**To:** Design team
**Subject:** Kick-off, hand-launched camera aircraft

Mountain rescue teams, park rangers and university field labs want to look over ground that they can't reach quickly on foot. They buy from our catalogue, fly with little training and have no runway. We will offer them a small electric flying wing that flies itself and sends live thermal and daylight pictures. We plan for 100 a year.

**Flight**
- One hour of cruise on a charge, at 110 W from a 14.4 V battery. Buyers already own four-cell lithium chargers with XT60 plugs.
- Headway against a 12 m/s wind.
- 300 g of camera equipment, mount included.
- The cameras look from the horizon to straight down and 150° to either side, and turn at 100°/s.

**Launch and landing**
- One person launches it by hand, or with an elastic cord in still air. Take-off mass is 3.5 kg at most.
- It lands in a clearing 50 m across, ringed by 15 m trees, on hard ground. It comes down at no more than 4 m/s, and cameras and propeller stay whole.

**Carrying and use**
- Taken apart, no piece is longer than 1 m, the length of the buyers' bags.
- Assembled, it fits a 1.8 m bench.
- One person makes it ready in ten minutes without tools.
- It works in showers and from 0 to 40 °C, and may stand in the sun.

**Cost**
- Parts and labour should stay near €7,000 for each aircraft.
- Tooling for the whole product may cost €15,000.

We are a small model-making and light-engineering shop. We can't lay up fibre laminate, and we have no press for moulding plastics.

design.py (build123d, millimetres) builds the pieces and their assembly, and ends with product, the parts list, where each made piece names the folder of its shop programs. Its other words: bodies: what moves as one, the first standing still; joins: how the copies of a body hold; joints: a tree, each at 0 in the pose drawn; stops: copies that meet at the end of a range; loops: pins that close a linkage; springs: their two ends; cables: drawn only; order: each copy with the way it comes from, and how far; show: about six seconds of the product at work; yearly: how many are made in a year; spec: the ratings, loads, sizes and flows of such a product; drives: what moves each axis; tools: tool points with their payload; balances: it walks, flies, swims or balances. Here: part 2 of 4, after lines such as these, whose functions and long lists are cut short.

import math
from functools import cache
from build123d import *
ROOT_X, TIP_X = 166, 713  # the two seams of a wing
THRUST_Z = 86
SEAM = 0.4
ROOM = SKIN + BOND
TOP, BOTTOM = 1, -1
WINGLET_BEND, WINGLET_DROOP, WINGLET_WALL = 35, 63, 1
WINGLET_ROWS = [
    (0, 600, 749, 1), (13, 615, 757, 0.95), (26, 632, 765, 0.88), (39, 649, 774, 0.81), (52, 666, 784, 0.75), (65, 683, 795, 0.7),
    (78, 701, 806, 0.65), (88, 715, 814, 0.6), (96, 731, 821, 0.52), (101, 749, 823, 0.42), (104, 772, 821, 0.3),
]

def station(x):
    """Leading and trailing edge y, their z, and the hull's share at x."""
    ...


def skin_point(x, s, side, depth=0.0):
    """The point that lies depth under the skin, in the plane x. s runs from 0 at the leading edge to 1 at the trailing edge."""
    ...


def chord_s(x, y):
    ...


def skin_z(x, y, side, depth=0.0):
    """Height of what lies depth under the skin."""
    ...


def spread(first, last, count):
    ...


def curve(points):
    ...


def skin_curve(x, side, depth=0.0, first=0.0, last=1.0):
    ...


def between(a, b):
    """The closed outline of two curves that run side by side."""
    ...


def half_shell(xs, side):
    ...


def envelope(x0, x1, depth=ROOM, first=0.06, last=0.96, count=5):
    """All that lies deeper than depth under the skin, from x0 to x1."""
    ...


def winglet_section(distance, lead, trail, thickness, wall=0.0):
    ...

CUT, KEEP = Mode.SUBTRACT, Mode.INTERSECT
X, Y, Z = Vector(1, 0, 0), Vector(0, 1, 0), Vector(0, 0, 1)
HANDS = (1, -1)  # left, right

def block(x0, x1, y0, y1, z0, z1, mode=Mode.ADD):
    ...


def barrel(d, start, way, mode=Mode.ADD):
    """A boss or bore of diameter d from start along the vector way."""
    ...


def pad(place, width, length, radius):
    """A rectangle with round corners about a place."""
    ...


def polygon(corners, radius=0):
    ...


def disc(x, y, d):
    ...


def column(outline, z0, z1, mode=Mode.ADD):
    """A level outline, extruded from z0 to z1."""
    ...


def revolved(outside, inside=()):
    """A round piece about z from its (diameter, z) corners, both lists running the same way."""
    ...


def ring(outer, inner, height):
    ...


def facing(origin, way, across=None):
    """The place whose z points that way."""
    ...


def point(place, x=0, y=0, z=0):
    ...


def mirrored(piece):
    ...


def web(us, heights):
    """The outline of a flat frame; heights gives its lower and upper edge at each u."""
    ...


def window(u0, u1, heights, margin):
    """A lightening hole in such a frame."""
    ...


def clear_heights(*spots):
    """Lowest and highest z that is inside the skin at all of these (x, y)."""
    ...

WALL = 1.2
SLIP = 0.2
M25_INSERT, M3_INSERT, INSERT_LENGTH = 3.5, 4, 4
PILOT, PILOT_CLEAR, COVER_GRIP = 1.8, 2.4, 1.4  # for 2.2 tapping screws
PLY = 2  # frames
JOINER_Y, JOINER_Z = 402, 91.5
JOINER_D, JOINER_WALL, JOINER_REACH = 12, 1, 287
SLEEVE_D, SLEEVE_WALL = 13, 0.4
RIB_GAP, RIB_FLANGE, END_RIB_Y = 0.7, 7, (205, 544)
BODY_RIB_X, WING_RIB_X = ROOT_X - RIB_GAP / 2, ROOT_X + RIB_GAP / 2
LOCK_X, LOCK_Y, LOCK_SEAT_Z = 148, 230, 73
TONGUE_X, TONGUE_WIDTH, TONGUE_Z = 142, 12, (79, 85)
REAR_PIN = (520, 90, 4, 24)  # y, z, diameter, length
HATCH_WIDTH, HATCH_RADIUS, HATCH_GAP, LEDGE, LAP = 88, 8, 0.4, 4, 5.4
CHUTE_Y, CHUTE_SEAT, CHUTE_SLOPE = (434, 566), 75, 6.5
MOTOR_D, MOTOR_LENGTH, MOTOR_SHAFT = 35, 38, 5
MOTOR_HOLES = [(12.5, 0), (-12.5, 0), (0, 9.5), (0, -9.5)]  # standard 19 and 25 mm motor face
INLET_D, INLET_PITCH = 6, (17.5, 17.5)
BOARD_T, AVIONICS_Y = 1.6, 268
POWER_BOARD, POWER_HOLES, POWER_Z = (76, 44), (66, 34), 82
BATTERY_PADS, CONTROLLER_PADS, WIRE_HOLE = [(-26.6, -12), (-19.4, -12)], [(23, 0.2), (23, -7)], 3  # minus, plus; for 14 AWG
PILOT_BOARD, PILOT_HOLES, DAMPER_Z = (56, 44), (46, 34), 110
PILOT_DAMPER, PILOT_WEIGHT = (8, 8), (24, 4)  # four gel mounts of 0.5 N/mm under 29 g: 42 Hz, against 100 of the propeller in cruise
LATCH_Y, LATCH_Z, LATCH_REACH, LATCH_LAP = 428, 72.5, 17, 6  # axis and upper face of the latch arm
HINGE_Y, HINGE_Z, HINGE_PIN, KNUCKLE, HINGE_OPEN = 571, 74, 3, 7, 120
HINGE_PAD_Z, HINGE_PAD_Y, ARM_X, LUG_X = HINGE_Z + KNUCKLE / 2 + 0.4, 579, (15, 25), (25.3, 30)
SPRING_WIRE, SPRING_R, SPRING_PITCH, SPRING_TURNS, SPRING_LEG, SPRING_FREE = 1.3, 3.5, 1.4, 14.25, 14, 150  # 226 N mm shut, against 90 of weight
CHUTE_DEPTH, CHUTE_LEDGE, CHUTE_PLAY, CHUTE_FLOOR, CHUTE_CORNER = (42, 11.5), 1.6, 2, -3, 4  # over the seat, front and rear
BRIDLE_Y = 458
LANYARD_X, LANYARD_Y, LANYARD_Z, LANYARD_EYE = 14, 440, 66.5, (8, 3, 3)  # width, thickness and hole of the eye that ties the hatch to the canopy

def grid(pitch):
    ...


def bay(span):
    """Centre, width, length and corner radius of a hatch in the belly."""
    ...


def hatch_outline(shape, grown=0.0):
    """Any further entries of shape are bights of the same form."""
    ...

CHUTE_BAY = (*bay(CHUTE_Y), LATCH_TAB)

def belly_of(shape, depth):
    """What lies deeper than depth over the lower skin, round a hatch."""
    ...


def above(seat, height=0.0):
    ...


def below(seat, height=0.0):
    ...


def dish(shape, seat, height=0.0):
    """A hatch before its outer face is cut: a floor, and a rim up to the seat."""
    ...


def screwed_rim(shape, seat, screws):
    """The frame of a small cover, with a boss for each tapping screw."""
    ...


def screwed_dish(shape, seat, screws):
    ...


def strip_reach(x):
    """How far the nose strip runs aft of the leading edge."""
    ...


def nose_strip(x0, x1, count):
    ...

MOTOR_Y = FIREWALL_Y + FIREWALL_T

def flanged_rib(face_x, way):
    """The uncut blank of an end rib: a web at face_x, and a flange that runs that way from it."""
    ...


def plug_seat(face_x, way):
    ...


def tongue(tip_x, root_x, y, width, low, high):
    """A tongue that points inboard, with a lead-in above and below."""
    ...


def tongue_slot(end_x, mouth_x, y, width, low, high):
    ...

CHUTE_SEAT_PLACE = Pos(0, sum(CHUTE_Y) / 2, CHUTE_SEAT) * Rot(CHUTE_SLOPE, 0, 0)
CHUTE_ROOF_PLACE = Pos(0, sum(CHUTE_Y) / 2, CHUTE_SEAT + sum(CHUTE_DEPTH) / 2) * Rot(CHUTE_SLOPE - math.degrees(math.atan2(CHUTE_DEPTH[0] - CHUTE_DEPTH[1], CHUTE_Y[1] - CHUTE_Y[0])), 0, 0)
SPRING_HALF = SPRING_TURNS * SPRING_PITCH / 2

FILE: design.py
def make_parachute_hatch():
    """Its forks are open aft. Shut, the bay's front wall keeps them on the pin; thrown open, the hatch slides off, draws the canopy out and stays tied to its crown."""
    (front, back), rise, bore = CHUTE_Y, HINGE_PAD_Z - HINGE_Z, HINGE_PIN + 0.3
    with BuildPart() as ribs:
        for x in (-22, 22):
            block(x - 0.6, x + 0.6, front + 6, back - 0.5, 45, 100)
        block(-43.5, 43.5, sum(CHUTE_Y) / 2 - 0.6, sum(CHUTE_Y) / 2 + 0.6, 45, 100)
        add(above(CHUTE_SEAT_PLACE, CHUTE_FLOOR), mode=CUT)
    with BuildPart() as part:
        add(dish(CHUTE_BAY, CHUTE_SEAT_PLACE))
        add(ribs.part)
        tip = LATCH_Y + LATCH_REACH
        block(-6, 6, tip + 1, tip + 4.5, 50, LATCH_Z + 3)  # the catch, whose lip lies on the latch arm
        with BuildSketch(Plane.XZ.offset(-tip - 2)):
            Polygon((-3, LATCH_Z), (6, LATCH_Z), (6, LATCH_Z + 3), (-6, LATCH_Z + 3), (-6, LATCH_Z + 1.2), align=None)  # with a ramp that draws the hatch shut
        extrude(amount=LATCH_LAP + 2)
        width, thickness, eye = LANYARD_EYE
        block(LANYARD_X - width / 2, LANYARD_X + width / 2, LANYARD_Y, LANYARD_Y + thickness, 50, LANYARD_Z)
        barrel(width, (LANYARD_X, LANYARD_Y, LANYARD_Z), Y * thickness)
        barrel(eye, (LANYARD_X, LANYARD_Y, LANYARD_Z), Y * thickness, CUT)
        column(pad(Pos(0, LATCH_Y), 4.8, 2 * LATCH_SCREW_R + 4.8, 2.3), 50, LATCH_Z, CUT)  # shows whether the latch is shut, and reaches the arm's screws
        for hand in HANDS:
            block(hand * (HATCH_WIDTH / 2 - 6), hand * HATCH_WIDTH, BRIDLE_Y - 3, BRIDLE_Y + 3, 50, 90, CUT)  # ways for the bridle's legs
        add(belly_of(CHUTE_BAY, 0), mode=KEEP)
        for hand in HANDS:
            with BuildSketch(Plane((hand * sum(ARM_X) / 2, HINGE_Y, HINGE_Z), x_dir=Y, z_dir=X)):
                Circle(KNUCKLE / 2)
                Polygon((-0.7, -3.4), (0, 3), (-5.5, 3), (-5.5, 4), (-18, 2.6), (-18, 1), align=None)
                with Locations(Rot(0, 0, -HINGE_OPEN)):
                    Polygon((0, 0), (2.8, -2), (6, rise), (2.5, rise), align=None)  # a toe, which prises the fork off a hatch that has clung so far
                with Locations((KNUCKLE / 2, 0)):
                    SlotCenterToCenter(KNUCKLE, bore, mode=CUT)
            extrude(amount=(ARM_X[1] - ARM_X[0]) / 2, both=True)
        block(-SPRING_HALF - 3, -SPRING_HALF + 3, back - 8, back - 4, HINGE_Z - SPRING_R - 2.8, HINGE_Z + 2.4)  # the eye, from which the spring's leg slips
        barrel(SPRING_WIRE + 0.7, (-SPRING_HALF, back, HINGE_Z - SPRING_R + 0.35), -Y * 14, CUT)
    return part.part


LATCH_ARM, LATCH_SCREW_R = (6.2, 3), 4  # radius at the shaft and at the tip


def make_latch_arm():
    with BuildPart() as part:
        with BuildSketch():
            Circle(LATCH_ARM[0])
            with Locations((LATCH_REACH / 2 - LATCH_ARM[1] / 2, 0)):
                SlotCenterToCenter(LATCH_REACH - LATCH_ARM[1], 2 * LATCH_ARM[1])
            with GridLocations(2 * LATCH_SCREW_R, 0, 2, 1):
                Circle(1.15, mode=CUT)
        extrude(amount=HORN_T / 2, both=True)
    return part.part


def make_hatch_spring():
    with BuildPart() as part:
        barrel(2 * SPRING_R + SPRING_WIRE, (0, 0, -SPRING_HALF - SPRING_WIRE / 2), Z * (2 * SPRING_HALF + SPRING_WIRE))
        barrel(2 * SPRING_R - SPRING_WIRE, (0, 0, -20), Z * 40, CUT)
        barrel(SPRING_WIRE - 0.02, (0, -SPRING_R, -SPRING_HALF), -X * SPRING_LEG)
        barrel(SPRING_WIRE - 0.02, (SPRING_R, 0, SPRING_HALF), Y * SPRING_LEG)
    return part.part


def make_parachute():
    """The pouch is bonded to the hatch. Hatch and pilot chute draw the lines out and strip the pouch off; all three then hang on the lanyard from the canopy's crown."""
    inset = CHUTE_LEDGE + CHUTE_PLAY
    pin, swing = Axis((0, HINGE_Y, HINGE_Z), X), pad(Pos(0, CHUTE_Y[0] + inset + 0.2 + 25, HINGE_Z), HATCH_WIDTH - 4, 50, 8)
    with BuildPart() as nose:  # the front end, rounded about the hinge
        add(Solid.revolve(swing.rotate(pin, -25), 35, pin))
        block(-50, 50, CHUTE_Y[0] + 30, HINGE_Y, 50, 120)
    with BuildPart() as part:
        column(hatch_outline(bay(CHUTE_Y), -inset), 50, 120)
        add([below(CHUTE_SEAT_PLACE, CHUTE_FLOOR), above(CHUTE_ROOF_PLACE, -1)], mode=CUT)
        fillet(part.edges().filter_by(lambda edge: abs(edge.tangent_at(0.5).Z) < 0.5), 3)
        add(nose.part, mode=KEEP)
        block(-LATCH_REACH - 1, LANYARD_X + LANYARD_EYE[0] / 2 + 1, LATCH_Y, LATCH_Y + LATCH_REACH + 6, 50, LATCH_Z + 4, CUT)
    return part.part


def bare_board(size, pitch, hole, centre_hole=0):
    with BuildPart() as part:
        with BuildSketch():
            RectangleRounded(*size, 3)
            with GridLocations(*pitch, 2, 2):
                Circle(hole / 2, mode=CUT)
            if centre_hole:
                Circle(centre_hole / 2, mode=CUT)
        extrude(amount=BOARD_T)
    return part.part


def make_power_board():
    with BuildPart() as part:
        add(bare_board(POWER_BOARD, POWER_HOLES, 2.7))
        with Locations(*BATTERY_PADS, *CONTROLLER_PADS):
            Hole(WIRE_HOLE / 2)
    return part.part


def make_autopilot_board():
    return bare_board(PILOT_BOARD, PILOT_HOLES, 3.2)


PILOT_WEIGHT_OUTSIDE = [(PILOT_WEIGHT[0], 0), (PILOT_WEIGHT[0], PILOT_WEIGHT[1] - 0.5), (PILOT_WEIGHT[0] - 1, PILOT_WEIGHT[1])]


def make_autopilot_weight():
    """Doubles the mass on the gel mounts. It is stuck to the board's bare back with insulating tape."""
    return revolved(PILOT_WEIGHT_OUTSIDE)


# ---------------------------------------------------------------- wings
WING_SECTIONS = spread(ROOT_X + SEAM / 2, TIP_X - SEAM / 2, 21)
TIP_RIB_X = TIP_X - SEAM / 2
SPAR_T, SPAR_SWEEP, SPAR_ROOT, SPAR_LENGTH = 3, 31, (171.5, 318), 624
RIB_T, RIB_X, RIB_BRIDGE = 2, (226, 358, 440, 546, 622), 4
LOAD_RIB_X, LOAD_RIB_T, LOAD_BRIDGE_T = 286, 3, 6.5
SPAR_WAY = Vector(math.cos(math.radians(SPAR_SWEEP)), math.sin(math.radians(SPAR_SWEEP)), 0)
SPAR_PLACE = facing((*SPAR_ROOT, 0), SPAR_WAY.cross(Z), SPAR_WAY)
STRINGER_X, STRINGER_DEPTH = (221, 627), 5  # two stringers part the flat upper skin behind the spar into narrower panels
STRINGERS = [(411, 27), (472, 23)]  # y at the inner end, sweep
STRIP_X = (WING_RIB_X + RIB_FLANGE + SLIP, RIB_X[2], TIP_RIB_X - RIB_FLANGE - SLIP)  # the nose strip is in two lengths, to fit the printer

ELEVON_X, ELEVON_Y, ELEVON_END_GAP, ELEVON_THROW = (330, 666), (587, 700), 1.2, 20
HINGE_DEPTH, HINGE_GAP, HINGE_TILT, HINGE_SPAR = 0.3, 1.5, -5, 14
TAPE_T, TAPE_WIDTH = 0.5, 14  # aramid hinge strip, laid flush into open rebates
HORN_X, HORN_T, LEVER, SERVO_AHEAD, SERVO_OVER_SKIN = 480, 1.5, 16, 62, 6.7
ROD_D, ROD_BEND, ROD_OFFSET, ROD_LEG = 1.5, 2.25, 3.1, 7.6
SERVO, SERVO_SHAFT_IN, SERVO_LUGS = (30, 10, 28), 6, (-9.5, 27.5)  # thin wing servo
SERVO_COVER, SERVO_COVER_SCREWS = (48, 54), [(17.5, -20.5), (-17.5, 20.5)]

HOOK_T, HOOK_TANG = 4, (333, 353, 86)
SADDLE_X, SADDLE_S, SADDLE_T, SADDLE_REACH, SADDLE_CORNER = (397, 440), 0.29, 1.2, 15, 2.5
SENSOR_X, SENSOR_Y, SENSOR_COVER_SCREWS = 405, 423, [(17.5, 8.5), (-17.5, -8.5)]  # a cover under the probes' hoses and their sensor
SENSOR_BAY = (Pos(SENSOR_X, SENSOR_Y) * Rot(0, 0, 33), 48, 30, 6.5)
SENSOR_SEAT = Pos(0, 0, round(skin_z(SENSOR_X, SENSOR_Y, BOTTOM) + 3.8, 1)) * SENSOR_BAY[0]
PROBE_X, PROBE_Y, PROBE_Z = (407, 428), (373, 382), 83.5  # shoulders of the pitot and the static nose
TIP_PINS, TIP_PIN, TIP_TONGUE_Y, TIP_TONGUE, TIP_SCREW_X = [(622, 83), (696, 85)], (3, 16), 660, (14, 12, 81, 86), 706

HINGE_ENDS = [Vector(x, y, skin_z(x, y, TOP) - HINGE_DEPTH) for x, y in zip(ELEVON_X, ELEVON_Y)]
HINGE_WAY = (HINGE_ENDS[1] - HINGE_ENDS[0]).normalized()


def hinge_at(x):
    return HINGE_ENDS[0] + HINGE_WAY * (x - ELEVON_X[0]) / HINGE_WAY.X


HORN_FRAME = facing(hinge_at(HORN_X), HINGE_WAY.cross(Z.cross(HINGE_WAY)), HINGE_WAY)  # x along the hinge, y aft
TAPE_FRAME = facing(hinge_at(sum(ELEVON_X) / 2), Plane(HORN_FRAME).z_dir, HINGE_WAY) * Rot(HINGE_TILT, 0, 0)
SERVO_SPOT = point(HORN_FRAME, 0, -SERVO_AHEAD)
SERVO_DROP = round(SERVO_SPOT.Z - skin_z(SERVO_SPOT.X, SERVO_SPOT.Y, BOTTOM) - SERVO_OVER_SKIN, 1)
SERVO_FRAME = HORN_FRAME * Pos(0, -SERVO_AHEAD, -SERVO_DROP)
SERVO_PLACE = SERVO_FRAME * facing((0, 0, 0), X, -Y)
SERVO_SEAT = SERVO_FRAME * Pos(-14.5, -9, -2.6)
SERVO_BAY = (Pos(point(SERVO_SEAT).X, point(SERVO_SEAT).Y) * Rot(0, 0, math.degrees(math.atan2(HINGE_WAY.Y, HINGE_WAY.X))), *SERVO_COVER, 6.5)
ROD_LENGTH = math.hypot(SERVO_AHEAD, SERVO_DROP)
ROD_PLACE = SERVO_FRAME * facing((0, 0, -LEVER), X, Vector(0, SERVO_AHEAD, SERVO_DROP))


def behind_hinge(x0, x1, first, last, radius=0):
    """The outline from x0 to x1 that lies between first and last behind the hinge line."""
    return polygon([(x, hinge_at(x).Y + way / HINGE_WAY.X) for x, way in ((x0, first), (x1, first), (x1, last), (x0, last))], radius)


def wing_openings(side, probes):
    """Outlines that are routed out of a wing skin."""
    openings = [behind_hinge(*ELEVON_X, -TAPE_WIDTH / 2 - SLIP if side == TOP else -HINGE_GAP / 2, 48, 1.6)]
    if probes:
        openings += [pad(Pos(x, station(x)[0]), 5.4, 16, 2.5) for x in PROBE_X]
    if side == BOTTOM:
        hook = pad(Pos(LOAD_RIB_X, sum(HOOK_TANG[:2]) / 2), HOOK_T + 1, HOOK_TANG[1] - HOOK_TANG[0] + 2, 1.6)
        openings += [hatch_outline(SERVO_BAY, HATCH_GAP), hook, disc(TIP_SCREW_X, TIP_TONGUE_Y, 5.4)]
    if probes and side == BOTTOM:
        openings += [hatch_outline(SENSOR_BAY, HATCH_GAP)]
    return openings


def wing_skin(side, probes):
    with BuildPart() as part:
        add(half_shell(WING_SECTIONS, side))
        for outline in wing_openings(side, probes):
            column(outline, 50, 130, CUT)
    return part.part


def make_upper_skin_left():
    return wing_skin(TOP, True)


def make_lower_skin_left():
    return wing_skin(BOTTOM, True)


def make_upper_skin_right():
    return mirrored(wing_skin(TOP, False))


def make_lower_skin_right():
    return mirrored(wing_skin(BOTTOM, False))


def inner_strip(probes):
    with BuildPart() as part:
        add(nose_strip(STRIP_X[0], STRIP_X[1] - SLIP, 12))
        for place in PROBE_PLACES if probes else ():
            barrel(PROBE_HOSE + 0.8, point(place), Y * PROBE_BODY_LENGTH, CUT)
    return part.part


def make_inner_strip_left():
    return inner_strip(True)


def make_inner_strip_right():
    return mirrored(inner_strip(False))


def make_outer_strip_left():
    with BuildPart() as part:
        add(nose_strip(*STRIP_X[1:], 5))
    return part.part


def make_outer_strip_right():
    return mirrored(make_outer_strip_left())


def spar_y(x):
    return SPAR_ROOT[1] + (x - SPAR_ROOT[0]) * SPAR_WAY.Y / SPAR_WAY.X


def spar_u(x):
    return (x - SPAR_ROOT[0]) / SPAR_WAY.X


def spar_heights(u):
    faces = [point(SPAR_PLACE, u, 0, t) for t in (-SPAR_T / 2, SPAR_T / 2)]
    return clear_heights(*[(p.X, p.Y) for p in faces])


def bridge_z(x):
    """Where a rib's slot meets the spar's notch."""
    return round(spar_heights(spar_u(x))[0] + RIB_BRIDGE, 1)


def skew_slot(own, other, sweep=SPAR_SWEEP):
    """Width of the square slot in a plate of own thickness, for the other that crosses it at a sweep."""
    return round((other + own * math.sin(math.radians(sweep))) / math.cos(math.radians(sweep)) + SLIP, 1)


def make_spar():
    crossings = sorted([*((x, RIB_T) for x in RIB_X), (LOAD_RIB_X, LOAD_BRIDGE_T)])
    with BuildPart() as part:
        with BuildSketch():
            add(web(spread(0, SPAR_LENGTH, 25), spar_heights))
            for x, thickness in crossings:
                with Locations((spar_u(x), bridge_z(x) - 10)):
                    Rectangle(skew_slot(SPAR_T, thickness), 20, mode=CUT)
            for x0, x1, margin in ((182, 216, 10), (366, 384, 9), (412, 432, 8), (452, 488, 7), (498, 534, 6.5), (558, 610, 6), (634, 690, 5)):
                add(window(spar_u(x0), spar_u(x1), spar_heights, margin), mode=CUT)
        extrude(amount=SPAR_T / 2, both=True)
    return part.part


def spar_slot(x0, x1, z0):
    with Locations(SPAR_PLACE):
        block(spar_u(x0), spar_u(x1), z0, 130, -(SPAR_T + SLIP) / 2, (SPAR_T + SLIP) / 2, CUT)


STRINGER_PLACES = [Pos(STRINGER_X[0], y) * Rot(0, 0, sweep) * facing((0, 0, 0), -Y, X) for y, sweep in STRINGERS]


def stringer_crossing(k, x):
    """Where stringer k crosses the rib at x: the distance along it, y, and the z at which the two are halved."""
    u = (x - STRINGER_X[0]) / math.cos(math.radians(STRINGERS[k][1]))
    y = point(STRINGER_PLACES[k], u).Y
    return u, y, round(skin_z(x, y, TOP, ROOM) - STRINGER_DEPTH / 2, 1)


def stringer(k):
    def heights(u):
        top = clear_heights(*[(p.X, p.Y) for p in (point(STRINGER_PLACES[k], u, 0, t) for t in (-PLY / 2, PLY / 2))])[1]
        return top - STRINGER_DEPTH, top

    with BuildPart() as part:
        with BuildSketch():
            add(web(spread(0, stringer_crossing(k, STRINGER_X[1])[0], 17), heights))
            for x, thickness in [*((x, RIB_T) for x in RIB_X), (LOAD_RIB_X, LOAD_RIB_T)]:
                u, _, z = stringer_crossing(k, x)
                with Locations((u, z - 5)):
                    Rectangle(skew_slot(PLY, thickness, STRINGERS[k][1]), 10, mode=CUT)
        extrude(amount=PLY / 2, both=True)
    return part.part


def make_front_stringer():
    return stringer(0)


def make_rear_stringer():
    return stringer(1)


def stringer_notches(x, thickness):
    crossings = [(*stringer_crossing(k, x)[1:], sweep) for k, (_, sweep) in enumerate(STRINGERS)]
    return [Face.make_rect(skew_slot(thickness, PLY, sweep), 10).moved(Pos(y, z + 5)) for y, z, sweep in crossings]


def rib_windows(x, heights, end):
    """Lightening holes ahead of and behind the spar, which are also the ways for the leads."""
    def under_stringers(y):
        return heights(y)[0], heights(y)[1] - STRINGER_DEPTH / 2

    nose, spar = station(x)[0], spar_y(x)
    start = JOINER_Y + 14 if x < JOINER_REACH else spar + 8
    stop = min(nose + 0.74 * (station(x)[1] - nose), end - 28)
    ahead = [(nose + 0.33 * (spar - nose), spar - 8)] if x != LOAD_RIB_X else []
    behind = [(start, (start + stop) / 2 - 3), ((start + stop) / 2 + 3, stop)] if stop - start > 90 else [(start, stop)]
    return [window(round(y0), round(y1), edges, 3.5) for spans, edges in ((ahead, heights), (behind, under_stringers)) for y0, y1 in spans]


def rib_span(x):
    """First and last y of a rib."""
    nose, tail = station(x)[:2]
    return math.ceil(nose + strip_reach(x) + 2), round(hinge_at(x).Y - HINGE_SPAR - 2 if x > ELEVON_X[0] else tail - 18)


def rib(x):
    def heights(y):
        return clear_heights((x - RIB_T / 2, y), (x + RIB_T / 2, y))

    (first, last), nose = rib_span(x), station(x)[0]
    with BuildPart() as part:
        with BuildSketch():
            add(web([nose + s * s for s in spread(math.sqrt(first - nose), math.sqrt(last - nose), 21)], heights))
            with Locations((spar_y(x), bridge_z(x) + 25)):
                Rectangle(skew_slot(RIB_T, SPAR_T), 50, mode=CUT)
            add([*rib_windows(x, heights, last), *stringer_notches(x, RIB_T)], mode=CUT)
            if x < JOINER_REACH:
                add(disc(JOINER_Y, JOINER_Z, SLEEVE_D + SLIP), mode=CUT)
        extrude(amount=RIB_T / 2, both=True)
    return part.part


def make_rib_a():
    return rib(RIB_X[0])


def make_rib_b():
    return rib(RIB_X[1])


def make_rib_c():
    return rib(RIB_X[2])


def make_rib_d():
    return rib(RIB_X[3])


def make_rib_e():
    return rib(RIB_X[4])


def make_root_rib_left():
    pin_y, pin_z, pin_d, pin_length = REAR_PIN
    with BuildPart() as part:
        add(flanged_rib(WING_RIB_X, 1))
        barrel(SLEEVE_D + 5, (WING_RIB_X, JOINER_Y, JOINER_Z), X * 12)
        block(WING_RIB_X, WING_RIB_X + RIB_FLANGE - 0.5, JOINER_Y - 1, JOINER_Y + 1, 60, 130)
        block(WING_RIB_X, WING_RIB_X + 6, LOCK_Y - TONGUE_WIDTH / 2 - 1, LOCK_Y + TONGUE_WIDTH / 2 + 1, 60, 130)
        barrel(pin_d + 4, (WING_RIB_X, pin_y, pin_z), X * (pin_length / 2 + 1.5))
        with Locations(SPAR_PLACE):
            block(-4, 9, 60, 130, -3.2, 3.2)
        add(envelope(ROOT_X - 2, ROOT_X + 20), mode=KEEP)
        add(tongue(TONGUE_X, ROOT_X + 4, LOCK_Y, TONGUE_WIDTH, *TONGUE_Z))
        for y, z, d in ((LOCK_Y + TONGUE_WIDTH + 2, sum(TONGUE_Z) / 2, 8), (JOINER_Y, JOINER_Z, SLEEVE_D + 5), (pin_y, pin_z, pin_d + 4)):
            barrel(d, (WING_RIB_X, y, z), -X * RIB_GAP)  # pads that seat on the body rib
        barrel(M3_INSERT, (LOCK_X, LOCK_Y, TONGUE_Z[0]), Z * 7, CUT)
        spar_slot(SPAR_ROOT[0] - SLIP, SPAR_ROOT[0] + 20, 60)
        barrel(SLEEVE_D + SLIP, (BODY_RIB_X, JOINER_Y, JOINER_Z), X * 14, CUT)
        barrel(pin_d + 0.1, (ROOT_X + pin_length / 2, pin_y, pin_z), -X * pin_length, CUT)
        plug_seat(WING_RIB_X, 1)
    return part.part


def make_root_rib_right():
    return mirrored(make_root_rib_left())


def make_load_rib_left():
    """Takes the end of the joiner and the launch hook."""
    x, (tang0, tang1, tang_top) = LOAD_RIB_X, HOOK_TANG
    with BuildPart() as part:
        block(x - LOAD_RIB_T / 2, x + LOAD_RIB_T / 2, *rib_span(x), 60, 130)
        block(x - LOAD_BRIDGE_T / 2, x + LOAD_BRIDGE_T / 2, spar_y(x) - 9, spar_y(x) + 9, 60, bridge_z(x) + 3)
        barrel(SLEEVE_D + 4, (x - 9, JOINER_Y, JOINER_Z), X * 12.5)
        block(x - HOOK_T / 2 - 2, x + HOOK_T / 2 + 2, tang0 - 3, tang1 + 3, 60, tang_top + 2)
        add(envelope(x - 11, x + 6), mode=KEEP)
        for outline in [*rib_windows(x, lambda y: clear_heights((x, y)), rib_span(x)[1]), *stringer_notches(x, LOAD_RIB_T)]:
            extrude(outline.moved(facing((x, 0, 0), X, Y)), amount=LOAD_RIB_T, both=True, mode=CUT)
        spar_slot(x - 14, x + 8, bridge_z(x))
        barrel(SLEEVE_D + SLIP, (JOINER_REACH + 0.5, JOINER_Y, JOINER_Z), -X * 14, CUT)
        block(x - HOOK_T / 2 - 0.1, x + HOOK_T / 2 + 0.1, tang0 - 0.1, tang1 + 0.1, 60, tang_top, CUT)
    return part.part


def make_load_rib_right():
    return mirrored(make_load_rib_left())


WING_SLEEVE_LENGTH = 121


def make_wing_sleeve():
    return ring(SLEEVE_D, SLEEVE_D - 2 * SLEEVE_WALL, WING_SLEEVE_LENGTH)


def make_launch_hook():
    tang0, tang1, top = HOOK_TANG
    foot = round(min(skin_z(LOAD_RIB_X, y, BOTTOM) for y in (tang0 - 4, tang1 + 4)) - 0.3, 1)
    with BuildPart() as part:
        with BuildSketch():
            with BuildLine():
                Polyline((356, 64.5), (357, foot), (tang1, foot), (tang1, top), (tang0, top), (tang0, foot), (329, foot))
                ThreePointArc((329, foot), (344, 57), (362, 51))
                ThreePointArc((362, 51), (363, 52), (362, 53))
                ThreePointArc((362, 53), (355, 55.5), (350, 59.5))
                ThreePointArc((350, 59.5), (351.5, 63), (356, 64.5))
            make_face()
        extrude(amount=HOOK_T / 2, both=True)
    return part.part


def make_tip_rib_left():
    reach, width, low, high = TIP_TONGUE
    with BuildPart() as part:
        block(TIP_RIB_X - RIB_FLANGE, TIP_RIB_X, 580, 760, 60, 110)
        add(envelope(TIP_RIB_X - RIB_FLANGE - 1, TIP_RIB_X - WALL, ROOM + WALL, 0.25, 0.8, 3), mode=CUT)
        for y, z in TIP_PINS:
            barrel(TIP_PIN[0] + 3, (TIP_RIB_X, y, z), -X * (TIP_PIN[1] / 2 + 1.5))
        block(TIP_X - reach - 1.7, TIP_RIB_X, TIP_TONGUE_Y - width / 2 - 2, TIP_TONGUE_Y + width / 2 + 2, 60, high + 2.2)
        with Locations(SPAR_PLACE):
            block(SPAR_LENGTH - 10, SPAR_LENGTH + 4.5, 60, 130, -3, 3)
        add(envelope(TIP_X - 22, TIP_X + 2, ROOM, 0.12, 0.93), mode=KEEP)
        spar_slot(TIP_X - 30, SPAR_ROOT[0] + (SPAR_LENGTH + SLIP) * SPAR_WAY.X, 60)
        for y, z in TIP_PINS:
            barrel(TIP_PIN[0] + 0.25, (TIP_X, y, z), -X * (TIP_PIN[1] / 2 + 0.5), CUT)
        tongue_slot(TIP_X - reach - 0.5, TIP_RIB_X, TIP_TONGUE_Y, width, low, high)
        barrel(PILOT_CLEAR, (TIP_SCREW_X, TIP_TONGUE_Y, low), -Z * 10, CUT)
        barrel(4.8, (TIP_SCREW_X, TIP_TONGUE_Y, low - 1.8), -Z * 10, CUT)
    return part.part


def make_tip_rib_right():
    return mirrored(make_tip_rib_left())


def make_winglet_left():
    reach, width, low, high = TIP_TONGUE
    face = TIP_X + SEAM / 2
    with BuildPart() as hollow:
        add(Solid.make_loft([winglet_section(*row, WINGLET_WALL) for row in [(-1, *WINGLET_ROWS[0][1:]), *WINGLET_ROWS[1:8]]]))
        for y, z in TIP_PINS:
            block(TIP_X - 3, face + TIP_PIN[1] / 2 + 1.5, y - 3, y + 3, 60, 110, CUT)
        block(TIP_X - 3, face + 6, TIP_TONGUE_Y - width / 2 - 1, TIP_TONGUE_Y + width / 2 + 1, 60, 110, CUT)
    with BuildPart() as part:
        add(Solid.make_loft([winglet_section(*row) for row in WINGLET_ROWS]))
        add(hollow.part, mode=CUT)
        add(tongue(TIP_X - reach, TIP_X + 4, TIP_TONGUE_Y, width, low, high))
        barrel(PILOT, (TIP_SCREW_X, TIP_TONGUE_Y, low), Z * 6, CUT)
        for y, z in TIP_PINS:
            barrel(TIP_PIN[0] + 0.1, (TIP_X, y, z), X * (TIP_PIN[1] / 2), CUT)
    return part.part


def make_winglet_right():
    return mirrored(make_winglet_left())


def make_hinge_spar_left():
    """A channel, open to the front. The upper skin ends halfway across it, and the hinge tape lies on the rest."""
    inner, outer = ELEVON_X
    with BuildPart() as hollow:
        column(behind_hinge(inner, outer, -HINGE_SPAR - 1, -HINGE_GAP / 2 - WALL), 70, 110)
        add(envelope(inner - 6, outer + 6, ROOM + WALL, 0.75, 0.95, 9), mode=KEEP)
    with BuildPart() as part:
        column(behind_hinge(inner - 1.8, outer + 1.8, -HINGE_SPAR, 25), 70, 110)
        column(behind_hinge(inner, outer, -HINGE_GAP / 2, 40), 60, 120, CUT)
        add(envelope(inner - 6, outer + 6, ROOM, 0.75, 0.98, 9), mode=KEEP)
        add(hollow.part, mode=CUT)
    return part.part


def make_hinge_spar_right():
    return mirrored(make_hinge_spar_left())


def make_hinge_tape():
    half = ((ELEVON_X[1] - ELEVON_X[0]) / 2 - ELEVON_END_GAP) / HINGE_WAY.X
    skew = TAPE_WIDTH / 2 * HINGE_WAY.Y / HINGE_WAY.X
    with BuildPart() as part:
        with BuildSketch():
            add(polygon([(end * half + edge * skew, edge * TAPE_WIDTH / 2) for end, edge in ((-1, -1), (1, -1), (1, 1), (-1, 1))], 0.8))
        extrude(amount=TAPE_T / 2, both=True)
    return part.part


HORN_TANG = (5.5, 16, -3)  # first and last y, top


def make_elevon_left():
    inner, outer = ELEVON_X[0] + ELEVON_END_GAP, ELEVON_X[1] - ELEVON_END_GAP
    bevel = math.tan(math.radians(ELEVON_THROW + 2))
    hollow = []
    for x in spread(inner - 1, outer + 1, 5):
        first, last = (chord_s(x, hinge_at(x).Y + dy) for dy in (9, 25))
        hollow.append(between(*(skin_curve(x, side, 0.85, first, last) for side in (TOP, BOTTOM))))
    with BuildPart() as part:
        add(envelope(inner, outer, 0, 0.85, 1, 9))
        with BuildSketch(Plane(HORN_FRAME * facing((0, 0, 0), X, Y))):
            Polygon((HINGE_GAP / 2, 0), (HINGE_GAP / 2, 12), (-80, 12), (-80, -20), (HINGE_GAP / 2 + 20 * bevel, -20), align=None)
        extrude(amount=250, both=True, mode=CUT)
        add(Solid.make_loft(hollow), mode=CUT)
        with Locations(TAPE_FRAME):
            block(-200, 200, -1, TAPE_WIDTH / 2 + SLIP, -TAPE_T / 2 - 0.05, 2, CUT)  # rebate for the tape
        with Locations(HORN_FRAME):
            block(-HORN_T / 2 - 0.1, HORN_T / 2 + 0.1, HORN_TANG[0] - 0.1, HORN_TANG[1] + 0.1, -14, HORN_TANG[2], CUT)
    return part.part


def make_elevon_right():
    return mirrored(make_elevon_left())


HORN_PLACE = HORN_FRAME * facing((0, 0, 0), X, Y)
ROD_HOLE = 1.55


def make_horn():
    first, last, top = HORN_TANG
    with BuildPart() as part:
        with BuildSketch():
            with BuildLine():
                Polyline((1.8, -LEVER - 2.4), (last, -9), (last, top), (first, top), (first, -10), (-2.4, -LEVER + 1.8))
                ThreePointArc((-2.4, -LEVER + 1.8), (-2.4, -LEVER - 1.8), (1.8, -LEVER - 2.4))
            make_face()
            add(disc(0, -LEVER, ROD_HOLE), mode=CUT)
        extrude(amount=HORN_T / 2, both=True)
    return part.part


def make_pushrod():
    with BuildPart() as part:
        with BuildLine(Plane.XZ):
            FilletPolyline((0, ROD_OFFSET - ROD_LEG), (0, ROD_OFFSET), (ROD_LENGTH, ROD_OFFSET), (ROD_LENGTH, ROD_OFFSET - ROD_LEG), radius=ROD_BEND)
        with BuildSketch(Plane.XY.offset(ROD_OFFSET - ROD_LEG)):
            Circle(ROD_D / 2)
        sweep()
    return part.part


KEEPER = (6, ROD_HOLE, 3.2)  # outside, bore, length of a collar with an M2 set screw


def make_rod_keeper():
    with BuildPart() as part:
        add(ring(*KEEPER))
        barrel(2, (0, 0, KEEPER[2] / 2), X * KEEPER[0], CUT)
    return part.part


def make_servo_frame_left():
    length, thickness, height = SERVO
    with BuildPart() as part:
        add(screwed_rim(SERVO_BAY, SERVO_SEAT, SERVO_COVER_SCREWS))
        with Locations(SERVO_FRAME):
            block(-20, -8, -35, 17, -1.5, 7)  # the bridge that the servo is screwed to
            block(-21, -7, -SERVO_LUGS[1] - 3.3, -SERVO_LUGS[0] + 3.3, -3, 1, CUT)
            block(-21, -7, SERVO_SHAFT_IN - length - SLIP, SERVO_SHAFT_IN + SLIP, 0, thickness / 2 + SLIP, CUT)
            for along in SERVO_LUGS:
                barrel(PILOT, (-14, -along, 1), Z * 7, CUT)
        add(belly_of(SERVO_BAY, ROOM), mode=KEEP)
    return part.part


def make_servo_frame_right():
    return mirrored(make_servo_frame_left())

def make_servo_cover_left():
    with BuildPart() as part:
        add(screwed_dish(SERVO_BAY, SERVO_SEAT, SERVO_COVER_SCREWS))
        with Locations(SERVO_FRAME):
            block(-1.6, 1.6, -7.5, 7.5, -12, -3, CUT)  # slot for the arm
    return part.part


def make_servo_cover_right():
    return mirrored(make_servo_cover_left())


def make_sensor_frame():
    with BuildPart() as part:
        add(screwed_rim(SENSOR_BAY, SENSOR_SEAT, SENSOR_COVER_SCREWS))
        add(Solid.make_loft([between(skin_curve(x, BOTTOM, ROOM, 0.1, 0.7), skin_curve(x, TOP, ROOM, 0.1, 0.7)) for x in spread(SENSOR_X - 45, SENSOR_X + 45, 4)]), mode=KEEP)
    return part.part


def make_sensor_cover():
    return screwed_dish(SENSOR_BAY, SENSOR_SEAT, SENSOR_COVER_SCREWS)


def nose_wrap(x0, x1, depth, last):
    """The leading edge back to last, grown by -depth."""
    sections = []
    for x in spread(x0, x1, 3):
        wrap = curve([skin_point(x, abs(s), TOP if s > 0 else BOTTOM, depth) for s in spread(-last, last, 24)])
        sections.append(Wire([wrap, Edge.make_line(wrap @ 1, wrap @ 0)]))
    return Solid.make_loft(sections)


PROBE_PLACES = [facing((x, y, PROBE_Z), -Y, X) for x, y in zip(PROBE_X, PROBE_Y)]
PROBE_BODY, PROBE_BODY_LENGTH, PROBE_BORE, PROBE_SOCKET, PROBE_HOSE = 9, 26, 2, (3.1, 4), 4
PROBE_NOSE = 26
PROBE = [(PROBE_BODY, 0), (PROBE_BODY, 3), (5, 10), (5, PROBE_NOSE - 1.5), (3.6, PROBE_NOSE)]
PROBE_TUBE = (3, PROBE_BORE, 32)
PITOT_MOUTH = (3.2, 60)  # diameter and angle of a cone that takes the flow up to 27 degrees off the axis
# The static hole faces down into the wing's upwash, where the nose's suction offsets the cone's pressure.
# The sensor gets 0.88 of the dynamic pressure in a dive and 0.86 at the stall, so one calibration holds.
STATIC_HOLE, STATIC_Z, STATIC_DEPTH = 1, 20, 22
PROBE_SCREW, PROBE_WEB = Vector(421, 388, PROBE_Z + 2), (4, PROBE_Z - 3.5, PROBE_Z + 4)  # the web's start behind the shoulders, its underside and top


def saddle_lug(grown=0.0, mode=Mode.ADD):
    """The lug that the probes' mount is screwed to."""
    column(pad(Pos(PROBE_SCREW.X, PROBE_SCREW.Y + 3), 4.8 + 2 * grown, 10.8 + 2 * grown, 2.3), PROBE_WEB[1] - 1 - grown, PROBE_SCREW.Z - 1.6, mode)


def make_probe_saddle():
    with BuildPart() as part:
        add(nose_wrap(SADDLE_X[0] - 1, SADDLE_X[1] + 1, -0.1 - SADDLE_T, SADDLE_S))
        corners = [(x, station(x)[0] + way * SADDLE_REACH) for way in (-1, 1) for x in SADDLE_X[::-way]]
        column(polygon(corners, SADDLE_CORNER), 60, 110, KEEP)
        saddle_lug()
        add(nose_wrap(SADDLE_X[0] - 2, SADDLE_X[1] + 2, -0.1, SADDLE_S + 0.03), mode=CUT)
        for place in PROBE_PLACES:
            barrel(PROBE_HOSE + 0.4, point(place), Y * PROBE_BODY_LENGTH, CUT)
        barrel(PILOT, PROBE_SCREW, -Z * 8, CUT)
    return part.part


def make_probe_mount():
    behind, low, high = PROBE_WEB
    with BuildPart() as part:
        for place in PROBE_PLACES:
            barrel(PROBE_BODY, point(place), Y * PROBE_BODY_LENGTH)
        shoulders = list(zip(PROBE_X, PROBE_Y))
        column(polygon([*[(x, y + behind) for x, y in shoulders], *[(x, y + PROBE_BODY_LENGTH) for x, y in shoulders[::-1]]]), low, high)
        add(nose_wrap(SADDLE_X[0] - 4, SADDLE_X[1], -0.2 - SADDLE_T, SADDLE_S + 0.03), mode=CUT)
        saddle_lug(0.15, CUT)
        for place in PROBE_PLACES:
            barrel(PROBE_TUBE[0] + 0.1, point(place), Y * PROBE_BODY_LENGTH, CUT)
        barrel(PILOT_CLEAR, PROBE_SCREW, -Z * 3, CUT)
        barrel(4.6, PROBE_SCREW, Z * 4, CUT)
    return part.part


def probe_nose(depth):
    with BuildPart() as part:
        add(revolved(PROBE))
        barrel(PROBE_SOCKET[0], (0, 0, 0), Z * PROBE_SOCKET[1], CUT)
        barrel(PROBE_BORE, (0, 0, 0), Z * depth, CUT)
    return part.part


def make_pitot_nose():
    mouth, angle = PITOT_MOUTH
    with BuildPart() as part:
        add(probe_nose(PROBE_NOSE))
        add(revolved([(PROBE_BORE, PROBE_NOSE - (mouth - PROBE_BORE) / 2 / math.tan(math.radians(angle / 2))), (mouth, PROBE_NOSE)]), mode=CUT)
    return part.part


def make_static_nose():
    """Closed at the front and open underneath."""
    with BuildPart() as part:
        add(probe_nose(STATIC_DEPTH))
        barrel(STATIC_HOLE, (0, 0, STATIC_Z), -Y * 4, CUT)
    return part.part


def make_probe_tube():
    return ring(*PROBE_TUBE)


# ---------------------------------------------------------------- propeller
PIVOT_Y, PIVOT_R, PROP_ANGLE = 36, 19, 20
BLADE_FOLD = 60  # the stop keeps a folded blade 20 clear of the turret
# The controller brakes from 600 rpm, where the blades still stand out, and stops the yoke level in a fifth of a turn.
BLADE_REST = (22.3, 28.9)  # only then do the blades fold onto the nose's bumper, 50 under the hump that the aircraft lands on
HUB = facing((0, PIVOT_Y, THRUST_Z), -Y, X) * Rot(0, 0, PROP_ANGLE)  # z forward, x along the left blade
BLADE_ROOT, BLADE_EYE = 8, 3.5  # standard 8 mm root on a 3 mm pin
YOKE_LENGTH, YOKE_WIDTH, YOKE_FRONT, YOKE_BACK, YOKE_SLOT_R = 47, 14, 5, -4, 12.4
YOKE_BORE, YOKE_CORNER, YOKE_SLOT, YOKE_SLOT_CORNER, PIVOT_HOLE = 8, 1.5, BLADE_ROOT + 0.1, 2.2, 3.2
DRIVE_PIN_R, PIN_HOLE, PIN_DEPTH = 6, 2.1, 4.3
SHANK_BACK, STOP_PIN, STOP_ALONG = 3.2, 2, 5  # a folded blade's plain shank meets a pin across the yoke's slot, this far from its pivot
STOP_R, _, STOP_Z = point(Pos(PIVOT_R, 0, 0) * Rot(0, BLADE_FOLD, 0), STOP_ALONG, 0, -SHANK_BACK - STOP_PIN / 2)
STOP_LUG, STOP_LUG_Z = 5, -8.8
ADAPTER_THREAD, SET_SCREW_Z, SHAFT_FLAT = (7, 16), -7.2, 2
ADAPTER = [(15.4, -10.4), (16, -10.1), (16, YOKE_BACK), (7.98, YOKE_BACK), (7.98, YOKE_FRONT - 0.5), (6.5, YOKE_FRONT - 0.5), (6.5, ADAPTER_THREAD[0]), (8, ADAPTER_THREAD[0]),
           (8, ADAPTER_THREAD[1] - 0.8), (6.4, ADAPTER_THREAD[1]), (5.96, ADAPTER_THREAD[1]), (5.96, 21.7), (5.36, 22)]
ADAPTER_BORE_END, ADAPTER_TAP, ADAPTER_DRILL = 3, 8, 10.5
SPINNER_BASE, SPINNER_ARC = -0.5, [(40, -0.5), (29, 20.5), (7.6, 34)]  # diameter, z
SPINNER_INSIDE = [(36.6, SPINNER_BASE), (31, 12), (24, 18.5), (6, 18.5), (6, 22), (3.4, 22), (3.4, 28), (6, 28), (6, 34)]
SPINNER_SLOT = (23.5, YOKE_FRONT + 0.4)
# distance from the pin, leading edge, trailing edge, thickness, pitch angle
BLADE_ROWS = [(7, 4, -4, 6, 0), (13, 5.5, -5.5, 5.4, 20), (22, 9.5, -9.5, 4.4, 29), (36, 13, -12.5, 3.4, 26), (52, 12.3, -11.7, 2.8, 21), (70, 11, -10.6, 2.3, 17),
              (88, 10, -9.2, 1.9, 14), (106, 9, -7, 1.5, 12), (119, 8.3, -3.6, 1.2, 11), (128, 7.8, 1, 1, 10), (132, 7.3, 4.8, 0.7, 10)]
BLADE_RAKE = 0.028


def make_prop_adapter():
    tip = ADAPTER[-1][1]
    with BuildPart() as part:
        add(revolved(ADAPTER))
        barrel(MOTOR_SHAFT, (0, 0, ADAPTER_BORE_END), -Z * 15, CUT)
        barrel(3, (0, 0, tip), -Z * ADAPTER_TAP, CUT)
        barrel(2.5, (0, 0, tip), -Z * ADAPTER_DRILL, CUT)
        barrel(3, (0, 0, SET_SCREW_Z), Y * 9, CUT)
        barrel(PIN_HOLE, (DRIVE_PIN_R, 0, YOKE_BACK), -Z * PIN_DEPTH, CUT)
    return part.part


def make_yoke():
    with BuildPart() as part:
        with BuildSketch(Plane.XY.offset(YOKE_BACK)):
            RectangleRounded(YOKE_LENGTH, YOKE_WIDTH, YOKE_CORNER)
            Circle(YOKE_BORE / 2, mode=CUT)
        extrude(amount=YOKE_FRONT - YOKE_BACK)
        for hand in HANDS:
            block(hand * STOP_R - STOP_LUG / 2, hand * STOP_R + STOP_LUG / 2, -YOKE_WIDTH / 2, YOKE_WIDTH / 2, STOP_LUG_Z, YOKE_BACK)
            column(pad(Pos(hand * (YOKE_SLOT_R + 10), 0), 20, YOKE_SLOT, YOKE_SLOT_CORNER), STOP_LUG_Z, BLADE_EYE, CUT)
            barrel(PIVOT_HOLE, (hand * PIVOT_R, -10, 0), Y * 20, CUT)
            barrel(PIN_HOLE, (hand * STOP_R, -10, STOP_Z), Y * 20, CUT)
        barrel(PIN_HOLE, (DRIVE_PIN_R, 0, YOKE_BACK), Z * PIN_DEPTH, CUT)
    return part.part


def make_spinner():
    with BuildPart() as part:
        with BuildSketch(Plane.XZ):
            with BuildLine():
                ThreePointArc(*[(d / 2, z) for d, z in SPINNER_ARC])
                Polyline(*[(d / 2, z) for d, z in [SPINNER_ARC[0], *SPINNER_INSIDE, SPINNER_ARC[-1]]])
            make_face()
        revolve(axis=Axis.Z)
        block(-25, 25, -SPINNER_SLOT[0] / 2, SPINNER_SLOT[0] / 2, SPINNER_BASE, SPINNER_SLOT[1], CUT)
    return part.part


def make_blade():
    with BuildPart() as part:
        with BuildSketch(Plane.XZ):
            Circle(BLADE_EYE - 0.05)
            Polygon((0, -SHANK_BACK), (7.5, -SHANK_BACK), (7.5, SHANK_BACK), (5, BLADE_EYE), (1.5, BLADE_EYE), align=None)  # the shank, which stops on the yoke when open
            Circle(1.55, mode=CUT)
        extrude(amount=BLADE_ROOT / 2, both=True)
        sections = []
        for r, lead, trail, thickness, pitch in BLADE_ROWS:
            plane = Plane((r, 0, -BLADE_RAKE * (r - 7)), x_dir=Y, z_dir=X).location * Rot(0, 0, pitch) * Pos((lead + trail) / 2, 0)
            sections.append(Wire.make_ellipse((lead - trail) / 2 - 0.1, thickness / 2).moved(plane))
        add(Solid.make_loft(sections))
    return part.part


MOTOR_PLACE = facing((0, MOTOR_Y, THRUST_Z), Y, X)


def make_motor_stator():
    with BuildPart() as part:
        add(revolved([(MOTOR_D - 2, 0), (MOTOR_D, 1), (MOTOR_D, 4.5), (12, 4.5), (12, 30)], [(MOTOR_SHAFT + 0.1, 0), (MOTOR_SHAFT + 0.1, 30)]))
        with BuildSketch(Plane.XY.offset(9)):
            Circle(14)
            with PolarLocations(12, 12):
                Rectangle(7, 1.6, mode=CUT)
            Circle(5, mode=CUT)
        extrude(amount=20)
        for x, y in MOTOR_HOLES:
            barrel(3, (x, y, 0), Z * 4.5, CUT)
        for x, y in grid(INLET_PITCH):
            barrel(INLET_D, (x, y, 0), Z * 4.5, CUT)
    return part.part


def make_motor_bell():
    shaft_end = PIVOT_Y - ADAPTER_BORE_END + 1 - MOTOR_Y
    with BuildPart() as part:
        add(revolved([(MOTOR_D, 5.5), (MOTOR_D, MOTOR_LENGTH - 4), (MOTOR_D - 10, MOTOR_LENGTH)], [(28.8, 5.5), (28.8, MOTOR_LENGTH - 5), (0, MOTOR_LENGTH - 5), (0, MOTOR_LENGTH)]))
        with Locations((0, 0, MOTOR_LENGTH)), PolarLocations(9, 6):
            Hole(2.6, 6)
        barrel(MOTOR_SHAFT - 0.02, (0, 0, shaft_end), Z * (MOTOR_LENGTH - 1 - shaft_end))
        barrel(MOTOR_SHAFT, (0, 0, MOTOR_LENGTH), -Z * 1, CUT)  # the hub's bore, behind the shaft's end, centres the magnet
        with Locations(Rot(0, 0, -PROP_ANGLE) * Pos(0, 0, PIVOT_Y - SET_SCREW_Z - MOTOR_Y)):
            block(-3, 3, -3, -SHAFT_FLAT, -1.6, 1.6, CUT)  # a short flat, whose shoulder takes the thrust from the set screw
    return part.part


# ---------------------------------------------------------------- camera turret
TURRET_Y, PAN, TILT = 186, 8, 28
BALL_R, HEAD_HALF, CHEEK_X, NECK_R, NECK_TOP, HEAD_ROOM = 27.5, 14.6, 15.4, 24.5, 38, 29.8
FACE_Y, SPLIT_Y, POD_FRONT, POD_BOTTOM, POD_CORNER = -19, 6, -16, -28.2, 6.5
THERMAL_Z, DAY_X, DAY_Z = 5, 7.25, -20.5
BEZEL_LENGTH, BARREL_D, BARREL_LENGTH = 3.5, 14, 8
TURRET_Z = round((BARREL_LENGTH - POD_FRONT) * math.sin(math.radians(TILT)) + (BARREL_D / 2 - DAY_Z) * math.cos(math.radians(TILT)), 1)
WELL_D = 2 * NECK_R + 3
PAN_RANGE, TILT_UP, TILT_DOWN = 170, 10, 90
TURRET_DAMPER = (10, 12)  # four gel mounts of 2.5 N/mm under 240 g: 32 Hz, so an eighth of the propeller's shake gets through
TURRET_BUMPER = (10, 6)  # under the deck, 2 over the board's screws: they catch the turret on landing
PAN_STOP, PAN_STOP_R, PAN_STOP_Z = 3, 21, NECK_TOP + 6.5  # the finger stands midway between neck and plate, clear of the turret's travel on landing
TILT_PEG, TILT_PEG_R, TILT_PEG_X, TILT_OVER = 3, 17, 17, 5  # pegs on the head meet lugs in the cheeks, 5 degrees past each end of the range
TURRET_BASE = Pos(0, TURRET_Y, TURRET_Z)
FORK = TURRET_BASE * Rot(0, 0, PAN)
HEAD = FORK * Rot(TILT, 0, 0)
HEAD_SCREWS = (20.5, -10)  # z
HUB_SEAT_X, HUB_PIN_R = 12.5, 8
CARRIER_SCREWS, CARRIER_X = [(9.8, 2), (-9.8, 2)], (14.6, 19.7, 22.2)
CARRIER_SCREW_X, CHEEK_SCREW_X, HEAD_SCREW_Y = 24, 18.2, 7.6
CHEEK_SCREWS, CHEEK_SPIGOT = [(9, 33.5), (-9, 33.5)], (4.4, 1.2)  # a spigot round each screw locates the cheek
WEIGHT, WEIGHT_Y, WEIGHT_Z = (20, 10), 11.5, 3.5

# tilt axis, along the pieces' z
TILT_ROTOR_SEAT, TILT_HUB_FLOOR, TILT_BEARING = 13.4, 14, (7, 11, 3)  # MR117
TILT_HUB_OUTSIDE = [(25.8, 12.5), (26.4, 12.8), (26.4, TILT_ROTOR_SEAT), (22.56, TILT_ROTOR_SEAT), (22.56, TILT_HUB_FLOOR),
                    (8, TILT_HUB_FLOOR), (8, 14.6), (6.98, 14.6), (6.98, 17.6), (6.4, 17.9)]  # a slip fit, held by retaining compound
# The motor's bearing locates the head; the trunnion slides 0.6 each way in the other. Its 14 spigot centres the magnet.
TRUNNION_OUTSIDE = [(19.4, 12.5), (20, 12.8), (20, TILT_ROTOR_SEAT), (14, TILT_ROTOR_SEAT), (14, TILT_HUB_FLOOR), (6.97, TILT_HUB_FLOOR), (6.97, 17.9), (6.4, 18.2)]
TRUNNION_BORE = 5.3  # with its liner it passes the head lead's plug, 3.5 x 1.5, end first
CARRIER_OUTSIDE = [(12.76, 14.6), (13.36, 14.9), (13.36, 19.7), (24, 19.7), (24, 21.6), (22.8, 22.2)]
CARRIER_INSIDE = [(11.4, 14.6), (11.02, 14.8), (11.02, 17.6), (9.6, 17.6), (9.6, 22.2)]
CARRIER_NOTCH, NOTCH_LINER = (6, 10), 0.8  # width, radius of its centre
TILT_STATOR, TILT_ROTOR = (22, 13.4, 4.4), (26.4, 22.6, 5.6)

# pan axis, z from the ball's centre
PAN_ROTOR_SEAT, PAN_HUB_FLOOR, PAN_BORE = 39.7, 40.5, 6.1
# Only the outer rings are pressed. The inner ones slide on with retaining compound, and the collar holds them lightly together while it cures.
PAN_HUB_OUTSIDE = [(11.4, 36.5), (12, 36.8), (12, NECK_TOP), (33, NECK_TOP), (33, PAN_ROTOR_SEAT), (28.56, PAN_ROTOR_SEAT), (28.56, PAN_HUB_FLOOR),
                   (10.2, PAN_HUB_FLOOR), (10.2, 42), (7.98, 42), (7.98, 64.7), (7.4, 65)]
PAN_HUB_SCREWS = [(0, -12), (7.2, 9.6), (-7.2, 9.6)]
HOUSING_OUTSIDE = [(17.9, 41.2), (18.5, 41.5), (18.5, 47.3), (21, 47.3), (21, 50), (40, 50), (40, 53.7), (39.4, 54),
                   (19.96, 54), (19.96, 57), (19.4, 57.3)]  # its spigot centres plate and encoder
PAN_BEARING, PAN_BEARING_Z, PAN_SEAT = (8, 16, 5), (42, 49), 15.99  # 688
PAN_SHOULDER, PAN_SHOULDER_Z = 14.4, (PAN_BEARING_Z[0] + PAN_BEARING[2], PAN_BEARING_Z[1])  # between the bearings: it carries the turret upright and on its back
HOUSING_INSIDE = [(16.6, 41.2), (PAN_SEAT, 41.5), (PAN_SEAT, PAN_SHOULDER_Z[0]), (PAN_SHOULDER, PAN_SHOULDER_Z[0]),
                  (PAN_SHOULDER, PAN_SHOULDER_Z[1]), (PAN_SEAT, PAN_SHOULDER_Z[1]), (PAN_SEAT, 57), (16.6, 57.3)]
HOUSING_SCREWS = [(16 * math.cos(math.radians(a)), 16 * math.sin(math.radians(a))) for a in (90, 210, 330)]
HOUSING_WAY = (4.1, -16)  # diameter, y
PAN_LINER, STATOR_LINER, TILT_LINER = (6, 5, 30), (4, 3, 8), (5.2, 4.8, 10)  # sleeves that keep the leads off the metal
PAN_MAGNET_Z, COLLAR_BORE, COLLAR_SCREW_Z = 58, 8, 63.2
COLLAR_OUTSIDE = [(10.2, 54), (10.2, 54.5), (15.2, 54.5), (15.2, PAN_MAGNET_Z), (14, PAN_MAGNET_Z), (14, 64.7), (13.4, 65)]
PAN_STATOR, PAN_ROTOR = (28, 18.54, 6), (33, 28.6, 7.3)
PLATE, PLATE_Z, PLATE_T, TURRET_MOUNTS = 64, 54, 2.5, (52, 52)
TURRET_POST_Z = TURRET_Z + PLATE_Z - TURRET_DAMPER[1]
TURRET_BOARD, TURRET_BOARD_HOLES, STANDOFF = (56, 56), (38, 38), 12
PLATE_BORE = 20.1  # passes the magnet, so the turret comes out with its three screws
MAGNET_RING, PAN_READER, TILT_READER = (19, 14.04, 3.5), (27, 20, 1.6), (25, 13.4, 1.6)

BEZEL_OUTSIDE = [(23.4, -1.5), (23.9, -1.25), (23.9, 0), (27, 0), (27, BEZEL_LENGTH - 0.5), (26, BEZEL_LENGTH)]
BEZEL_INSIDE = [(18.05, -1.5), (18.05, 1), (20.1, 1), (20.1, 2.5), (23, BEZEL_LENGTH)]
BARREL_OUTSIDE = [(11.4, -1.5), (11.9, -1.25), (11.9, 0), (BARREL_D, 0), (BARREL_D, BARREL_LENGTH - 0.3), (BARREL_D - 0.6, BARREL_LENGTH)]
BARREL_INSIDE = [(8.05, -1.5), (8.05, 5.5), (10.1, 5.5), (10.1, 7), (11.5, BARREL_LENGTH)]


def head_shape(wall=0.0):
    with BuildPart() as part:
        with Locations(Rot(0, 90, 0)):
            Sphere(BALL_R - 0.2 - wall)
        block(wall - HEAD_HALF, HEAD_HALF - wall, FACE_Y + 1.25 * wall, 30, -30, 30, KEEP)
        with BuildSketch(Plane.XZ.offset(-POD_FRONT - 1.25 * wall)):
            with Locations((0, POD_BOTTOM / 2 - 4)):
                RectangleRounded(2 * (HEAD_HALF - wall), -POD_BOTTOM - 8 - 2 * wall, POD_CORNER - wall)
        extrude(amount=-(SPLIT_Y + 1.4 - POD_FRONT - 2.25 * wall))
        block(-20, 20, -30, POD_FRONT + 1.25 * wall, -30, DAY_Z + BARREL_D / 2 + 0.3 + wall, CUT)
    return part.part


def below_axis(x, angle):
    """A place on the tilt stop's circle, that many degrees aft of straight down."""
    return x, TILT_PEG_R * math.sin(math.radians(angle)), -TILT_PEG_R * math.cos(math.radians(angle))


def make_camera_head():
    with BuildPart() as hollow:
        add(head_shape(WALL))
        for hand in HANDS:
            barrel(30.5, (hand * (HUB_SEAT_X - 1.7), 0, 0), X * hand * 5, CUT)
        block(-3, 3, -1, SPLIT_Y + 2, HEAD_SCREWS[0] - 3, 30, CUT)
        block(-15, 15, -1, SPLIT_Y + 2, HEAD_SCREWS[1] - 2.5, HEAD_SCREWS[1] + 2.5, CUT)
    with BuildPart() as part:
        add(head_shape())
        add(hollow.part, mode=CUT)
        block(-20, 20, SPLIT_Y, 30, -30, 30, CUT)
        hub_seats()
        for hand in HANDS:
            barrel(TILT_PEG, below_axis(hand * (HEAD_HALF - 0.5), (TILT_UP - TILT_DOWN) / 2), X * hand * (TILT_PEG_X - HEAD_HALF + 0.5))
        barrel(6, (-16, 0, 0), X * 6, CUT)  # way for the cameras' lead
        barrel(PIN_HOLE, (16, 0, -HUB_PIN_R), -X * 6, CUT)
        barrel(24, (0, FACE_Y - 1, THERMAL_Z), Y * 3, CUT)
        for hand in HANDS:
            barrel(12, (hand * DAY_X, POD_FRONT - 1, DAY_Z), Y * 3, CUT)
        for z in HEAD_SCREWS:
            barrel(PILOT, (0, SPLIT_Y, z), -Y * 6, CUT)
    return part.part


def hub_seats():
    barrel(TILT_ROTOR[0] + SLIP, (HUB_SEAT_X, 0, 0), X * 5, CUT)
    barrel(TRUNNION_OUTSIDE[1][0] + SLIP, (-HUB_SEAT_X, 0, 0), -X * 5, CUT)


def make_head_cover():
    with BuildPart() as hollow:
        add(head_shape(WALL))
        for hand in HANDS:
            barrel(30.5, (hand * (HUB_SEAT_X - 1.7), 0, 0), X * hand * 5, CUT)
        for z in HEAD_SCREWS:
            barrel(7, (0, SPLIT_Y - 1, z), Y * 25, CUT)
        barrel(WEIGHT[0] + 2.4, (0, WEIGHT_Y + WEIGHT[1] - 5, WEIGHT_Z), Y * 15, CUT)
    with BuildPart() as part:
        add(head_shape())
        add(hollow.part, mode=CUT)
        block(-20, 20, -30, SPLIT_Y, -30, 30, CUT)
        hub_seats()
        barrel(WEIGHT[0] + 0.1, (0, WEIGHT_Y, WEIGHT_Z), Y * WEIGHT[1], CUT)
        for z in HEAD_SCREWS:
            barrel(PILOT_CLEAR, (0, SPLIT_Y, z), Y * 3, CUT)
            barrel(4.6, (0, HEAD_SCREW_Y, z), Y * 25, CUT)
    return part.part


WEIGHT_OUTSIDE = [(WEIGHT[0], 0), (WEIGHT[0], WEIGHT[1] - 0.5), (WEIGHT[0] - 1, WEIGHT[1])]


def make_balance_weight():
    return revolved(WEIGHT_OUTSIDE)


def make_thermal_bezel():
    return revolved(BEZEL_OUTSIDE, BEZEL_INSIDE)


def make_lens_barrel():
    return revolved(BARREL_OUTSIDE, BARREL_INSIDE)


def fork_shape(wall=0.0):
    radius, neck = BALL_R - wall, NECK_R - wall
    with BuildPart() as part:
        with BuildSketch(Plane.XZ):
            with BuildLine():
                shoulder = (neck, math.sqrt(radius**2 - neck**2))
                ThreePointArc((0, -radius), (radius, 0), shoulder)
                Polyline(shoulder, (neck, NECK_TOP - wall), (0, NECK_TOP - wall), (0, -radius))
            make_face()
        revolve(axis=Axis.Z)
    return part.part.rotate(Axis.Z, 90)
